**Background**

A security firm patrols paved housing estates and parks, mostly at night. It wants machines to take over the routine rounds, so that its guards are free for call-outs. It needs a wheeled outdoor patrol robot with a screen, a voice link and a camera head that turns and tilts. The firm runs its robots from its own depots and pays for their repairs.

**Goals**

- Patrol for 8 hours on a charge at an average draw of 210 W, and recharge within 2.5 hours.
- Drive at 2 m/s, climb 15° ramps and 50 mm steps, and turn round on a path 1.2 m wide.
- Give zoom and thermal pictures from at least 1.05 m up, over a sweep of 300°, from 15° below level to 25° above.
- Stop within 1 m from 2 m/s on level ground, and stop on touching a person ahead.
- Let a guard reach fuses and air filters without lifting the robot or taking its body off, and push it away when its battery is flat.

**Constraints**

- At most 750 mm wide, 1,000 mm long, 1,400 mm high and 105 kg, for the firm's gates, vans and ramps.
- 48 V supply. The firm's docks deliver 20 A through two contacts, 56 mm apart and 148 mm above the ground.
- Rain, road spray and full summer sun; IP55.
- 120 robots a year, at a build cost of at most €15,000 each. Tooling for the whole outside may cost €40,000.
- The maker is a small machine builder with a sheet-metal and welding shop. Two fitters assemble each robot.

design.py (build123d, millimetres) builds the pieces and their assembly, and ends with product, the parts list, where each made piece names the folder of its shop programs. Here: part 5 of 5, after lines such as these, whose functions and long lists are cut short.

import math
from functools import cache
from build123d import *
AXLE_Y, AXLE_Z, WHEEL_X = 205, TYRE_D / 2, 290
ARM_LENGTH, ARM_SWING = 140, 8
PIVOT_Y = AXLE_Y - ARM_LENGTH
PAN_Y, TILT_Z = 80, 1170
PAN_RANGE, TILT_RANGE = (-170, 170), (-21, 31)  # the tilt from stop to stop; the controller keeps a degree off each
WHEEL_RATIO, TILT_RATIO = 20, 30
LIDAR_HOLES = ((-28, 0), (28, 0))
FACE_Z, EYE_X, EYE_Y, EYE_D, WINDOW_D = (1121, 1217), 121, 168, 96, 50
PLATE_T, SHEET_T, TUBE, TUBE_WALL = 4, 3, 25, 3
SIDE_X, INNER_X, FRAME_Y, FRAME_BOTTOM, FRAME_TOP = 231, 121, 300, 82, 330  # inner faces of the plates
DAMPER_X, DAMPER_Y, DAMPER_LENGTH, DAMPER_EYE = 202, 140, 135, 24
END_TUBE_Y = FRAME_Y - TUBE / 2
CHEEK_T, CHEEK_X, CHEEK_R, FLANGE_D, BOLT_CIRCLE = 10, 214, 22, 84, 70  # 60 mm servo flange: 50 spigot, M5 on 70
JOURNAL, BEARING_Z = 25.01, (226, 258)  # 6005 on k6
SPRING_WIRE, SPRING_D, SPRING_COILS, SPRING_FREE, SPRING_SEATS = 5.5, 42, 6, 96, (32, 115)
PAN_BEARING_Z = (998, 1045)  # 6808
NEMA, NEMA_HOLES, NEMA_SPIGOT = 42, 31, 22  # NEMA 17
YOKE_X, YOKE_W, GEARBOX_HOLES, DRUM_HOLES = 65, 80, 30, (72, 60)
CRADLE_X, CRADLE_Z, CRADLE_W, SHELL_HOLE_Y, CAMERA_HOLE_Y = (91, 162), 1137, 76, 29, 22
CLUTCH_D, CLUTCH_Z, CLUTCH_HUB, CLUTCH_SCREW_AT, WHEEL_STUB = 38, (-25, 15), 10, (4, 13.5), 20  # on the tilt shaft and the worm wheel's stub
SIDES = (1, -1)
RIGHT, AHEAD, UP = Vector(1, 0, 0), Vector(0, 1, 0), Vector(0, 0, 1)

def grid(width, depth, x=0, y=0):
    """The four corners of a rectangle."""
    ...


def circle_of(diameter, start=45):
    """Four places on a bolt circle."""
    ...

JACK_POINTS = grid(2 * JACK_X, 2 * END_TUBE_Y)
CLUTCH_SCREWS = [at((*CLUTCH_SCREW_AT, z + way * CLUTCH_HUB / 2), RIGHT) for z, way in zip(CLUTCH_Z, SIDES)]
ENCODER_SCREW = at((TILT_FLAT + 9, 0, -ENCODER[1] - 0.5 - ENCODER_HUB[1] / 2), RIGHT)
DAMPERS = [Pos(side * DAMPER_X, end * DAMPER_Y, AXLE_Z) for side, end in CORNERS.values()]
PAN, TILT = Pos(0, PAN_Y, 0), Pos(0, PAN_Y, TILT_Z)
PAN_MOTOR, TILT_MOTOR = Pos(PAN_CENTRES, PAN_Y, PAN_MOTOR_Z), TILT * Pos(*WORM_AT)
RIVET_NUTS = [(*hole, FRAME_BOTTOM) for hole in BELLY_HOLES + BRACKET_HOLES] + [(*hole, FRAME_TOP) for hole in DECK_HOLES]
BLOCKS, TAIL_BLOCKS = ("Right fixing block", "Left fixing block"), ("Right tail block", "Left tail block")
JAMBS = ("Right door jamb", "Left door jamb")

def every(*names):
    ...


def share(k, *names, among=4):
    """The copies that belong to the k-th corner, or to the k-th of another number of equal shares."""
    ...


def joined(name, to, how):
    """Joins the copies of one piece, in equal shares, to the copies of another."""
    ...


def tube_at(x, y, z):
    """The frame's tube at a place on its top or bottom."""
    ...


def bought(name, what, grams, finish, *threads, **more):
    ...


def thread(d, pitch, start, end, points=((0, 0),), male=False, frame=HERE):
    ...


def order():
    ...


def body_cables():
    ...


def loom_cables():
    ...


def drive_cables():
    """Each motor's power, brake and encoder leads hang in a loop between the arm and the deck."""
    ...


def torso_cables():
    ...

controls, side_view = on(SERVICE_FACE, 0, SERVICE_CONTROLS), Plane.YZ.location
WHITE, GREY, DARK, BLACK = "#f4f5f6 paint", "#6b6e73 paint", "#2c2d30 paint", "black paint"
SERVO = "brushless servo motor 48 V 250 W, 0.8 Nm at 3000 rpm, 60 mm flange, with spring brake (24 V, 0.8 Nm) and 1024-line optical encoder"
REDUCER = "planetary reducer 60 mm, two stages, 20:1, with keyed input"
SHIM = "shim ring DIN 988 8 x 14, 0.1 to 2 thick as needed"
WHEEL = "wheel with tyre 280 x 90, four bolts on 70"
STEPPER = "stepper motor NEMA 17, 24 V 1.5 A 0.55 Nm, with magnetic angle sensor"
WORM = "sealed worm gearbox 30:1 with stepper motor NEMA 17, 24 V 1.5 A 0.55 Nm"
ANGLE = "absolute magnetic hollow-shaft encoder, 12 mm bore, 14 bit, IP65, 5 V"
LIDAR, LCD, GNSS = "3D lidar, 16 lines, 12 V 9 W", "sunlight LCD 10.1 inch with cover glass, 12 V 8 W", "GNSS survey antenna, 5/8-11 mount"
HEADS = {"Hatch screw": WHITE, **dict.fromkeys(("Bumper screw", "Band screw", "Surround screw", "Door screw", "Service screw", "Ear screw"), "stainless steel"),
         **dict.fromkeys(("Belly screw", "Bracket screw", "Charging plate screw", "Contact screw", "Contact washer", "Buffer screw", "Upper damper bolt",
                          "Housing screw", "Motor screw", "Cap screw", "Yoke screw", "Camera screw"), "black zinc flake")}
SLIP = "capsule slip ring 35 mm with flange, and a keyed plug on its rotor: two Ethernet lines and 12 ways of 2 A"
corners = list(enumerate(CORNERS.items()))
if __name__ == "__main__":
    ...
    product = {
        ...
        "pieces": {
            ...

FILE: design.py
            **bought("Spring seat", "preload collar M30 x 1.5 for coil-over dampers", 11, "aluminium", thread(30, 1.5, SPRING_SEATS[0] - 6, SPRING_SEATS[0])),
            **bought("Lower damper shim", SHIM, 0.8, "stainless steel"), **bought("Upper damper shim", SHIM, 0.8, "stainless steel"),
            **bought("Lower damper bolt", "hexagon bolt with shank, DIN 931 M8 x 55, 8.8", 27, "zinc steel", thread(8, 1.25, -33, -55, male=True), material="steel"),
            **bought("Seal race", "hardened and ground inner ring LR 25 x 30 x 12.5", 21, "steel"),
            **bought("Axle seal", "shaft seal DIN 3760 30 x 47 x 7", 14, "black rubber", material="rubber NBR"),
            **bought("Hub key", "parallel key DIN 6885 A 6 x 6 x 18", 5, "steel"),
            **bought("Rim", WHEEL, 760, "#55585c paint", material="aluminium A356"), **bought("Tyre", WHEEL, 1600, "black rubber", material="rubber NR"),
            **bought("Reducer case", REDUCER, 750, "aluminium", thread(5, 0.8, CHEEK_X, CHEEK_X - 11, circle_of(BOLT_CIRCLE)), thread(5, 0.8, 138, 149, circle_of(BOLT_CIRCLE))),
            **bought("Reducer sun", REDUCER, 80, "steel"), **bought("Reducer output", REDUCER, 320, "steel"),
            **bought("Motor stator", SERVO, 800, BLACK), **bought("Motor rotor", SERVO, 320, "steel"),
            **bought("Motor brake", SERVO, 400, "zinc steel"), **bought("Motor encoder", SERVO, 80, "black plastic"),
            **bought("Servo driver", "two-axis servo driver 48 V, 15 A rated and 30 A peak an axis, CAN, two-channel safe torque off and speed limit", 500, "#30343a paint"),
            **bought("Contactor", "DC contactor 48 V 100 A with mirror contact, coil 24 V", 380, "black plastic"),
            **bought("Main fuse", "splash-proof fuse holder with fuse 58 V 60 A", 70, "black plastic"),
            **bought("Converter 24 V", "DC-DC converter 48 V to 24 V 5 A", 270, "aluminium"),
            **bought("Converter 12 V", "DC-DC converter 48 V to 12 V 15 A", 290, "aluminium"),
            **bought("Converter 5 V", "DC-DC converter 48 V to 5 V 5 A", 250, "aluminium"),
            **bought("Earth bar", "covered bus bar 100 A", 90, "black plastic"),
            **bought("Safety relay", "configurable two-channel safety relay 24 V with muting, feedback loop and timed outputs", 400, "yellow plastic"),
            **bought("Release battery", "back-up battery module 24 V 0.6 Ah 2 A, LiFePO4, with charger, fuse, protection board and thermistor", 240, "#24405f plastic"),
            **bought("Brake terminal", "covered terminal block, two poles, five ways", 50, "grey plastic"),
            **bought("Precharge resistor", "aluminium-housed resistor 47 ohm for precharge pulses", 50, "aluminium"),
            **bought("Brake chopper", "brake chopper for a 48 V bus, with its resistor, clamps at 60 V", 330, "aluminium"),
            **bought("Fuse block", "covered fuse block with return bar, six blade fuses of 3 A to 7.5 A", 120, "black plastic"),
            **bought("Body connector", "sealed latching connector of 48 ways: plug and socket", 140, "grey plastic"),
            **bought("Slip ring", SLIP, 120, "black plastic"), **bought("Slip rotor", SLIP, 50, "black plastic"),
            **{name: entry for sleeve in ("Rotor sleeve", "Socket sleeve")
               for name, entry in bought(sleeve, "rubber sleeve 18 x 22 x 10", 2, "black rubber", material="rubber EPDM").items()},
            **bought("Neck socket", "keyed circular cable socket 18 mm, 30 ways, IP67", 18, "nickel"),
            **bought("Neck plug", "keyed circular push-pull plug, 30 ways, IP67", 25, "nickel"),
            **bought("Tilt encoder", ANGLE, 40, "black plastic", thread(4, 0.7, 0, -10, grid(GEARBOX_HOLES, GEARBOX_HOLES))),
            **bought("Encoder hub", ANGLE, 20, "aluminium", thread(5, 0.8, -1, -8, frame=ENCODER_SCREW)),
            **bought("Tilt clutch", "backlash-free ball-detent safety coupling 6 Nm, re-engages in one place, clamp hubs 12 and 20", 150, "aluminium",
                     *(thread(3, 0.5, -CLUTCH_SCREW_AT[0] - 0.5, -17, frame=screw) for screw in CLUTCH_SCREWS)),
            **bought("Inertial unit", "inertial unit with GNSS receiver 5 V 2 W", 90, "#d06a1e paint"),
            **bought("Air sensor", "aspirated smoke, temperature and humidity sensor 5 V 1 W, IP65", 40, "black plastic"),
            **bought("Speaker", "boxed speaker 8 ohm 10 W", 220, "black plastic"),
            **bought("Fan", "fan 80 x 25 with finger guard, 24 V 4 W", 90, "black plastic"),
            **bought("Ethernet switch", "Ethernet switch, 8 ports, 12 V 4 W, with passive power over Ethernet", 350, "#30343a paint"),
            **bought("Navigation computer", "fanless computer 12 V 45 W", 1200, "aluminium"),
            **bought("Amplifier", "network intercom amplifier 12 V 20 W", 220, "aluminium"),
            **bought("Video recorder", "mobile video recorder 12 V 10 W", 650, "#30343a paint"),
            **bought("Router", "5G and Wi-Fi router with built-in aerials, 12 V 6 W", 300, "#30343a paint"),
            **bought("Pan bearing", "ball bearing 6808-2RS 40 x 52 x 7", 20, "steel"), **bought("Pan bearing inner ring", "ball bearing 6808-2RS 40 x 52 x 7", 13, "steel"),
            **bought("Tilt bearing", "flanged ball bearing F6801-2RS 12 x 21 x 5", 5, "steel"), **bought("Tilt bearing inner ring", "flanged ball bearing F6801-2RS 12 x 21 x 5", 2, "steel"),
            **bought("Cap post", "hexagon spacer M4 x 40, male and female", 13, "brass", thread(4, 0.7, 0, -6, male=True), thread(4, 0.7, 40, 30)),
            **bought("Grommet", "split grommet for three leads of 7, 4 and 5 mm, 28 mm hole in 4 mm plate", 5, "black rubber", material="rubber EPDM"),
            **bought("Battery grommet", "split grommet for three leads, 28 mm hole in 4 mm plate", 5, "black rubber", material="rubber EPDM"),
            **bought("Lead bush", "push-in cable bush for a 9 mm hole", 1, "black rubber", material="rubber EPDM"),
            **bought("V-ring", "V-ring seal VA-45", 5, "black rubber", material="rubber NBR"),
            **bought("Pan stop", "hardened dowel ISO 8734 6 x 10", 2, "steel"), **bought("Stop peg", "hardened dowel ISO 8734 6 x 20", 4, "steel"),
            **bought("Home switch", "inductive sensor M8, NPN, 24 V, senses to 2 mm", 12, "nickel", thread(8, 1, 0, 28, male=True)),
            **bought("Pan motor", STEPPER, 310, BLACK, thread(3, 0.5, 0, -6, grid(NEMA_HOLES, NEMA_HOLES))), **bought("Pan rotor", STEPPER, 95, "steel"),
            **bought("Pan pinion", "timing pulley HTD 3M, 20 teeth, 5 mm D bore", 11, "aluminium"),
            **bought("Pan belt", "timing belt HTD 351-3M-6", 5, "black rubber", material="rubber CR"),
            **bought("Tilt gearbox", WORM, 260, "aluminium", thread(4, 0.7, YOKE_X - PLATE_T, YOKE_X - PLATE_T - 9, grid(GEARBOX_HOLES, GEARBOX_HOLES), frame=side_view)),
            **bought("Tilt motor", WORM, 310, BLACK), **bought("Tilt worm", WORM, 120, "steel"), **bought("Tilt wheel", WORM, 110, "brass"),
            **{name: entry for camera, what, grams in (("Thermal camera", "thermal network camera 384 x 288, IP66, 12 V 3 W", 330), ("Zoom camera", "1080p night zoom network camera, IP66, 12 V 5 W", 380))
               for name, entry in bought(camera, what, grams, BLACK, thread(4, 0.7, -30, -21, [(0, end * CAMERA_HOLE_Y) for end in SIDES])).items()},
            **bought("Germanium window", "coated germanium window 49 x 2", 20, "#15151a plastic"), **bought("Glass window", "coated optical window 49 x 2", 9, "#15151a plastic"),
            **bought("Alarm lamp", "LED flasher 24 V 3 W, self-adhesive", 15, "white plastic"),
            **bought("Lidar", LIDAR, 780, "aluminium", thread(5, 0.8, 0, 12, LIDAR_HOLES)), **bought("Lidar window", LIDAR, 70, "#14162a plastic"),
            **bought("Head lamp", "infrared LED lamp 850 nm, 16 mm, 12 V 3 W", 12, "black plastic"),
            **{name: entry for lamp in ("Right tail lamp", "Left tail lamp")
               for name, entry in bought(lamp, "red LED light strip 26 x 6, sealed and self-adhesive, 12 V 2 W", 35, "red plastic").items()},
            **bought("Lamp grommet", "grommet for a 16 mm lamp in a 19 mm hole", 2, "black rubber", material="rubber EPDM"),
            **bought("Sonar", "ultrasonic bus sensor, 12 V 0.2 W", 15, "#a9acb0 plastic"),
            **bought("End camera", "night camera 14 mm, 12 V 1 W", 20, "black plastic"),
            **bought("Side camera", "night camera with infrared ring, 12 V 2 W", 45, "black plastic"),
            **bought("Dock sensor", "infrared docking receiver, 5 V", 8, "#3a3c40 plastic"),
            **bought("Deck button", "sealed push button 22 mm", 25, "stainless steel", thread(22, 1, 0, -20, male=True)),
            **bought("Button nut", "thin panel nut M22 x 1", 4, "nickel", thread(22, 1, 0, 3)),
            **bought("Microphone", "sealed microphone", 5, "white plastic"),

            **bought("Charging socket", "charging socket 22 mm, 25 A, IP65 with cap and panel seal", 50, "brass", thread(22, 1, 0, -25, male=True)),
            **bought("Service socket", "Ethernet socket 22 mm, IP65 with cap and panel seal", 25, "grey plastic", thread(22, 1, 0, -25, male=True)),
            **bought("Main switch", "rotary battery switch 22 mm, 48 V 100 A, IP65 with panel seal", 90, "yellow plastic", thread(22, 1, 0, -45, male=True)),
            **bought("Brake key", "key switch 22 mm, IP65 with panel seal, stays in both positions, one changeover and two break contacts", 50, "#4a4c50 plastic", thread(22, 1, 0, -30, male=True)),
            **bought("Stop button", "emergency stop button 22 mm, two break contacts", 45, "#b3151c plastic", thread(22, 1, 0, -30, male=True)),
            **bought("Release button", "sealed push button 22 mm, springs back, one make contact 2 A", 25, "stainless steel", thread(22, 1, 0, -20, male=True)),
            **bought("Panel nut", "panel nut M22 x 1", 8, "nickel", thread(22, 1, 0, 4)),
            **bought("Screen", LCD, 520, "black plastic"), **bought("Screen glass", LCD, 130, "#7482c4 plastic"),
            **bought("Antenna", GNSS, 200, "white plastic"), **bought("Antenna base", GNSS, 200, DARK, thread(15.88, 2.31, 2, 18)),
            **bought("Antenna stud", "antenna stud M12 to 5/8-11 UNC", 46, "stainless steel", thread(12, 1.75, 0, -21, male=True), thread(15.88, 2.31, 2, 16, male=True)),

            # Screws in metal that have no locknut are set with threadlocker.
            **{name: {"bought": size, **({"finish": HEADS[name]} if name in HEADS else {})} for size, names in {
                "BEARING 6005": ("Wheel bearing", "Wheel bearing inner ring"),
                "ISO4762 M3x8": ("Board screw", "Pan motor screw"), "ISO4762 M4x8": ("Deck unit screw", "Mast unit screw"),
                "ISO4762 M3x16": ("Clutch screw",), "ISO4762 M3x25": ("Ear screw",), "ISO4762 M4x10": ("Slip ring screw",),
                "ISO4762 M4x12": ("Gearbox screw", "Encoder screw"), "ISO4762 M4x25": ("Pulley screw",), "ISO4762 M4x35": ("Fan screw",),
                "ISO4762 M5x10": ("Panel screw",), "ISO4762 M5x12": ("Pan housing screw", "Yoke screw", "Block screw", "Stand screw"),
                "ISO4762 M5x16": ("Motor screw", "Motor bracket screw", "Lidar screw", "Torso screw"), "ISO4762 M5x25": ("Housing screw",),
                "ISO4762 M6x16": ("Deck screw", "Mast screw", "Neck screw"),
                "ISO4762 M8x45": ("Upper damper bolt",), "ISO4017 M8x16": ("Wheel bolt",),
                "ISO7380 M4x10": ("Screen screw", "Filter box screw", "Cap screw", "Flag screw"), "ISO7380 M4x16": ("Hatch screw", "Cradle screw", "Head screw"),
                "ISO7380 M4x12": ("Camera screw", "Band screw", "Charging plate screw", "Contact screw", "Door screw", "Surround screw", "Service screw"),
                "ISO7380 M5x12": ("Tilt buffer screw",), "ISO7380 M6x16": ("Belly screw", "Bracket screw"), "ISO7380 M6x20": ("Bumper screw",), "ISO7380 M8x16": ("Buffer screw",),
                "TAPPING 3.5x13": ("Drum screw",), "ISO4026 M5x8": ("Hub set screw", "Encoder set screw"),
                "ISO10511 M4": ("Band nut", "Surround nut"), "ISO7040 M5": ("Motor bracket nut",), "ISO7040 M6": ("Bumper nut",),
                "ISO7040 M8": ("Lower damper nut", "Upper damper nut"), "ISO7040 M12": ("Pivot nut", "Antenna nut"), "ISO7040 M16": ("Hub nut",),
                "ISO4035 M8x1": ("Home switch nut",), "ISO7089 M16": ("Hub washer",), "ISO7089 M12": ("Pivot washer",), "ISO7089 M5": ("Block washer", "Torso washer"),
                "DIN137 M4": ("Contact washer",), "INSERT M5x8": ("Block insert",), "INSERT M4x8": ("Door insert", "Screen insert", "Service insert", "Fan insert"),
                "CLINCH M4": ("Cradle nut", "Mast unit nut", "Slip ring nut"), "CLINCH M5": ("Mast side nut", "Stand nut"), "CLINCH M6": ("Deck nut", "Mast top nut"),
                "STANDOFF M3x12": ("Deck standoff", "Panel standoff")}.items() for name in names}},
        "bodies": {
            "frame": every("Side plate"),
            **{f"{corner} {body}": share(k, *names) for k, (corner, _) in corners for body, names in {
                "arm": ("Arm tube", "Outer cheek", "Inner cheek", "Pivot bush", "Lower damper shim", "Lower damper bolt", "Lower damper nut", "Bearing housing", "Housing screw",
                        "Wheel bearing", "Axle seal", "Reducer case", "Motor stator", "Motor brake", "Motor encoder", "Motor screw"),
                "wheel": ("Axle", "Wheel bearing inner ring", "Bearing spacer", "Seal race", "Hub key", "Wheel hub", "Hub washer", "Hub nut", "Hub O-ring", "Hub cap", "Rim", "Tyre", "Wheel bolt", "Reducer output"),
                "rotor": ("Motor rotor", "Reducer sun"), "damper": ("Damper body",), "rod": ("Damper rod", "Spring seat")}.items()},
            "neck": every("Pan shaft", "Pan bearing inner ring", "V-ring", "Pan pulley", "Pulley screw", "Pan spacer", "Stop peg", "Home flag", "Flag screw",
                          "Neck drum", "Yoke", "Yoke screw", "Drum screw", "Tilt buffer", "Tilt buffer screw", "Tilt encoder", "Encoder screw",
                          "Tilt gearbox", "Tilt motor", "Gearbox screw", "Tilt bearing", "Slip rotor", "Rotor sleeve", "Socket sleeve", "Neck socket", "Neck plug"),
            "pan rotor": every("Pan rotor", "Pan pinion"),
            "tilt rotor": every("Tilt worm"),
            "head": every("Tilt shaft", "Tilt wheel", "Tilt clutch", "Clutch screw", "Tilt bearing inner ring", "Tilt hub", "Hub set screw", "Tilt stop", "Encoder hub", "Encoder set screw",
                          "Cradle", "Cradle screw", "Cradle nut", "Lead bush", "Thermal camera", "Zoom camera",
                          "Chin plate", "Camera screw", "Head shell", "Ear base", "Head screw", "Face panel", "Germanium window", "Glass window", "Eye bezel", "Alarm lamp", "Lamp carrier", "Ear screw", "Ear")},
        "joins": [
            # MIG welds of the frame and the arms
            *([tube, plate, "weld"] for tube in every("Cross tube") for plate in every("Side plate", "Inner plate")),
            *joined("Stub tube", "Side plate", "weld"), *joined("Stub tube", "Inner plate", "weld"), ["Battery tray-1", "Belly plate-1", "weld"],
            *([lug, tube_at(0, DAMPER_Y if k < 4 else -DAMPER_Y, FRAME_TOP), "weld"] for k, lug in enumerate(every("Damper lug"))),
            *([plate, tube_at(0, end * END_TUBE_Y, z), "weld"] for plate, end in zip(every("Bulkhead"), SIDES) for z in (FRAME_BOTTOM, FRAME_TOP)),
            *joined("Mudguard", "Side plate", "weld"), *joined("Bumper stay", "Bumper rail", "weld"), *joined("Outer cheek", "Arm tube", "weld"), *joined("Inner cheek", "Arm tube", "weld"),
            *([bar, f"{plate}-{k % 2 + 1}", "weld"] for k, bar in enumerate(every("Bump bar")) for plate in ("Side plate", "Inner plate")),
            *([pad, tube_at(*place, FRAME_BOTTOM), "weld"] for pad, place in zip(every("Jack pad"), JACK_POINTS)),
            # Rivet nuts are set with a puller; they are drawn without the fold behind the wall
            *([nut, tube_at(*place), "crimp"] for nut, place in zip(every("Rivet nut"), RIVET_NUTS)), *joined("Hatch nut", "Body shell", "crimp"),
            ["Tilt clutch-1", "Tilt shaft-1", "clamp"], ["Tilt clutch-1", "Tilt wheel-1", "clamp"],
            # press fits and self-clinching parts
            *(join for name, host in (
                ("Pivot bush", "Arm tube"), ("Wheel bearing", "Bearing housing"), ("Wheel bearing inner ring", "Axle"), ("Axle seal", "Bearing housing"),
                ("Deck nut", "Deck plate"), ("Deck standoff", "Deck plate"), ("Mast top nut", "Mast upright"), ("Mast side nut", "Mast upright"),
                ("Stand nut", "Lidar stand"), ("Cradle nut", "Cradle"), ("Pan bearing", "Pan housing"), ("Pan bearing inner ring", "Pan shaft"),
                ("Pan stop", "Neck plate"), ("Stop peg", "Pan pulley"), ("Seal race", "Axle"), ("Slip ring nut", "Motor bracket"))
              for join in joined(name, host, "press")),  # journals are k6 and drawn at their nominal size
            *([standoff, "Mast panel-1", "press"] for standoff in every("Panel standoff")),
            *([nut, f"Mast panel-{2 if k < 6 else 1}", "press"] for k, nut in enumerate(every("Mast unit nut"))),
            # The knurled inserts are melted in
            *([insert, host, "press"] for insert, host in zip(every("Block insert", "Door insert", "Screen insert"), [
                host for names, count in ((BLOCKS, 2), (TAIL_BLOCKS, 1), (JAMBS, 3), (("Screen surround",), 4)) for host in every(*names) for _ in range(count)])),
            *joined("Service insert", "Service tray", "press"), *joined("Fan insert", "Filter box", "press"),
            # Rubber and foam hold by their own stretch or squeeze, and come off by hand
            *(join for name, host in (
                ("Hub O-ring", "Wheel hub"), ("Hub cap", "Hub O-ring"), ("Intake filter", "Filter box"), ("V-ring", "Pan shaft"),
                ("Neck seal", "Pan housing"), ("Grommet", "Deck plate"), ("Battery grommet", "Deck plate"), ("Antenna grommet", "Rear door"), ("Lead bush", "Cradle"),
                ("Socket sleeve", "Pan shaft"), ("Rotor sleeve", "Pan pulley"), ("Lamp grommet", "Body shell"), ("Grille filter", "Body shell")) for join in joined(name, host, "press")),
            *([lamp, grommet, "press"] for lamp, grommet in zip(every("Head lamp"), every("Lamp grommet"))),
            *([connector, mate, "press"] for mates in (("Rotor sleeve", "Socket sleeve"), ("Slip rotor", "Neck plug")) for connector, mate in zip(every("Neck socket"), every(*mates))),
            # adhesive, tape, sealant round sensors, and retaining compound on the pinion's flat and round the thin tilt bearings
            *([pad, tube_at(0, y, FRAME_TOP), "glue"] for pad, y in zip(every("Battery pad"), (0, DAMPER_Y))), *joined("Side baffle", "Side plate", "glue"),
            ["Front baffle-1", "Bulkhead-1", "glue"], ["Rear baffle-1", "Bulkhead-2", "glue"],  # baffles are wedged in on butyl, and pull out again
            *([fitting, "Body shell-1", "glue"] for fitting in every("End camera", "Side camera") + every("Sonar")[:8]),
            *([sonar, f"{side} flank strip-1", "glue"] for sonar, side in zip(every("Sonar")[8:], ("Right", "Right", "Left", "Left"))),
            *([bezel, pane, "glue"] for bezel, pane in zip(every("Eye bezel"), every("Germanium window", "Glass window"))),
            *(join for name, host in (
                ("Pan pinion", "Pan rotor"), ("Tilt bearing", "Yoke"), ("Dock sensor", "Charging plate"), ("Microphone", "Torso shell"), ("Lidar", "Body shell"),
                ("Arch seal", "Mudguard"), ("Door seal", "Door sill"), ("Cap seal", "Shoulder ring"), ("Collar seal", "Body shell"), ("Hatch seal", "Body shell"),
                ("Bearing cover", "Pan housing"), ("Air sensor", "Sensor hood"), ("Charging contact", "Charging plate"),
                ("Bumper edge", "Bumper rail"), ("Lidar cap", "Lidar"), ("Screen gasket", "Screen surround"), ("Stop guard", "Rear door"),
                ("Germanium window", "Face panel"), ("Glass window", "Face panel"),
                ("Face panel", "Head shell"), ("Ear base", "Head shell"), ("Alarm lamp", "Lamp carrier"), ("Ear", "Lamp carrier"), ("Service gasket", "Service tray"),
                *((name, "Torso shell") for name in ("Screen surround", *JAMBS, "Door sill", "Shoulder ring")),
                *((name, "Body shell") for name in (*BLOCKS, *TAIL_BLOCKS, "Right flank strip", "Left flank strip", "Right tail lens", "Left tail lens",
                                                    "Right tail lamp", "Left tail lamp", "Sensor hood", "Service tray"))) for join in joined(name, host, "glue"))],
        "joints": [
            *(joint for _, (corner, (side, end)) in corners for joint in (
                {"name": f"{corner} arm", "type": "hinge", "on": "frame", "moves": f"{corner} arm", "at": [side * 178, end * PIVOT_Y, AXLE_Z], "axis": RIGHT * end, "range": [-ARM_SWING, ARM_SWING]},
                {"name": f"{corner} wheel", "type": "hinge", "on": f"{corner} arm", "moves": f"{corner} wheel", "at": [side * BEARING_Z[1], end * AXLE_Y, AXLE_Z], "axis": -RIGHT},
                {"name": f"{corner} rotor", "type": "hinge", "on": f"{corner} arm", "moves": f"{corner} rotor", "at": [side * 130, end * AXLE_Y, AXLE_Z], "axis": -RIGHT},
                {"name": f"{corner} damper", "type": "hinge", "on": "frame", "moves": f"{corner} damper", "at": [side * DAMPER_X, end * DAMPER_Y, AXLE_Z + DAMPER_LENGTH], "axis": RIGHT},
                {"name": f"{corner} rod", "type": "slide", "on": f"{corner} damper", "moves": f"{corner} rod", "at": [side * DAMPER_X, end * DAMPER_Y, AXLE_Z + 70], "axis": UP})),
            {"name": "pan", "type": "hinge", "on": "frame", "moves": "neck", "at": [0, PAN_Y, PAN_BEARING_Z[1]], "axis": UP, "range": PAN_RANGE},
            {"name": "pan rotor", "type": "hinge", "on": "frame", "moves": "pan rotor", "at": PAN_MOTOR.position, "axis": UP},
            {"name": "tilt", "type": "hinge", "on": "neck", "moves": "head", "at": TILT.position, "axis": RIGHT, "range": TILT_RANGE},
            {"name": "tilt rotor", "type": "hinge", "on": "neck", "moves": "tilt rotor", "at": TILT_MOTOR.position, "axis": UP}],
        "stops": [
            *({"joint": f"{corner} arm", "at": way * ARM_SWING, "between": share(k, "Outer cheek", stop)} for k, (corner, _) in corners for way, stop in zip(SIDES, ("Bump stop", "Buffer"))),
            *({"joint": "tilt", "at": tilt, "between": ["Tilt stop-1", "Tilt buffer-1"]} for tilt in TILT_RANGE)],
        "loops": [{"between": [f"{corner} rod", f"{corner} arm"], "at": DAMPERS[k].position, "axis": RIGHT} for k, (corner, _) in corners],
        "springs": [{"copy": f"Spring-{k + 1}", "from": [f"{corner} rod", DAMPERS[k].position + UP * SPRING_SEATS[0]],
                     "to": [f"{corner} damper", DAMPERS[k].position + UP * SPRING_SEATS[1]]} for k, (corner, _) in corners],
        "couples": [
            *({"follows": f"{corner} rotor", "drive": f"{corner} wheel", "ratio": WHEEL_RATIO, "between": share(k, "Reducer sun", "Reducer output"), "unit": True} for k, (corner, _) in corners),
            {"follows": "pan rotor", "drive": "pan", "between": ["Pan pinion-1", "Pan pulley-1"], "belt": "Pan belt-1"},
            {"follows": "tilt rotor", "drive": "tilt", "ratio": TILT_RATIO, "between": ["Tilt worm-1", "Tilt wheel-1"], "unit": True}],
        "rolls": {"along": AHEAD, "wheels": [[f"{corner} wheel", f"Tyre-{k + 1}"] for k, (corner, _) in corners]},
        "drives": [
            # 0.8 Nm x 20 x 0.9; 136 rpm is 2 m/s
            *({"joint": f"{corner} wheel", "by": share(k, "Motor stator", "Motor rotor"), "rated": 14, "peak": 30, "speed": 820, "brake": True} for k, (corner, _) in corners),
            {"joint": "pan", "by": ["Pan motor-1", "Pan rotor-1"], "rated": 2, "peak": 2.6, "speed": 60},  # 0.42 Nm running x 5 x 0.95
            {"joint": "tilt", "by": ["Tilt motor-1", "Tilt worm-1"], "rated": 2, "peak": 4, "speed": 30}],  # the gearbox's rating; the worm locks itself, and the clutch gives way at 6 Nm
        "tools": [{"on": "Zoom camera-1", "at": [-EYE_X, EYE_Y, TILT_Z], "payload_kg": 0}],
        # Rails: 48 V 60 A from the battery (51.2 V x 40 Ah = 2050 Wh; 8 h at 210 W take 82%), through main fuse and main switch; its return is the earth bar.
        #   20 A of charge, from the charging socket or the dock's contacts, pass an ideal diode each and a 30 A fuse on the power board, and join on the
        #   battery's side of the main switch: socket and contacts are dead by themselves, and the switch cuts every load while the robot charges.
        #   The battery's protection board ends the charge before the robot leaves the dock; with the cord in, the chassis controller withholds "run".
        #   48 V drives, 4 x 13 A at peak, through two contactors in series to the right and the left servo driver (6 mm2). The first closes on the precharge
        #   resistor (1.2 A), the second bridges it a second later. The brake chopper takes what the battery can't.
        #   24 V 5 A (head controller, steppers, alarm lamps, safety relay, contactors, brakes, fans), 12 V 15 A (through the fuse block to the mast's five units,
        #   and to the chassis controller with lamps and sonars) and 5 V 5 A (inertial unit, air sensor), each from a converter that the power board feeds through a fuse.
        # Wheel motors: one 7 mm lead each to their side's driver; encoders: one 5 mm lead each to the same driver; brakes: one 4 mm lead each to the brake terminal.
        # Pan and tilt steppers, the pan's angle sensor and home switch, and the tilt encoder: leads to the head controller, the tilt's through neck plug and slip ring.
        #   The tilt encoder reads the head itself. If it parts from the motor's steps, the clutch has tripped: the worm runs on, with the head on a stop, until it is in again.
        # Stop button and bumper edge: two channels each to the safety relay. It cuts at once the supply of the brakes
        #   (457 N at the tyres: 0.6 m from 2 m/s) and the steppers, and the chassis controller tells the drivers to stop.
        #   0.1 s later, with the brakes closed, it takes the drivers' torque off and drops both contactors. It closes again on "run" only if both mirror contacts have shown open.
        #   On "back off" it mutes the bumper, never the stop button, for three seconds of slow reversing.
        #   It holds the drivers to 0.1 m/s, from which the robot stops in 7 mm, or 10 down a 15° ramp, inside the bumper's lead of 48, unless both the computer (lidar) and the
        #   chassis controller (sonars) keep reporting the way ahead as free: 1 m of it at 2 m/s.
        # Brake key: its changeover contact feeds the brake terminal from the safety relay or, turned, from the release battery, which the 24 V rail keeps full.
        #   The release button closes that battery's output, so the brakes open only while it is held.
        #   That frees the brakes (4 x 0.3 A) for half an hour with the main battery dead. The key stays turned, and its break contacts keep the drives off.
        # What sits in the body reaches the deck through the body connector.
        # Sonars, lamps, deck buttons, dock sensor, air sensor and inertial unit: chassis controller. Fans: the 24 V converter.
        #   By the inertial unit's slope, the chassis controller allows 1.2 m/s downhill from 5° on.
        # Computer, lidar, head cameras, recorder, router, amplifier and service socket: Ethernet switch, which also feeds lidar and head cameras.
        # Surround cameras: fed and read by the recorder. Screen: fed and driven by the computer. Microphones and speakers: amplifier.
        # Antenna: inertial unit. CAN links head controller, computer, chassis controller, drivers and battery.
        "cables": loom_cables() + body_cables() + drive_cables() + torso_cables(),
        "order": order(),
        "show": [
            {"move": {"roll": 700}, "seconds": 1.5},
            {"move": {"pan": 170, "tilt": 25}, "seconds": 1.5},
            {"move": {"pan": -90, "tilt": -20}, "seconds": 2},
            {"move": {"pan": 0, "tilt": 0, "roll": 0}, "seconds": 1.5}],
        "spec": {"size": [675, 938, 1270], "grams": 119500, "volts": 48, "watts": 210, "ip": 55, "run_hours": 8},
    }
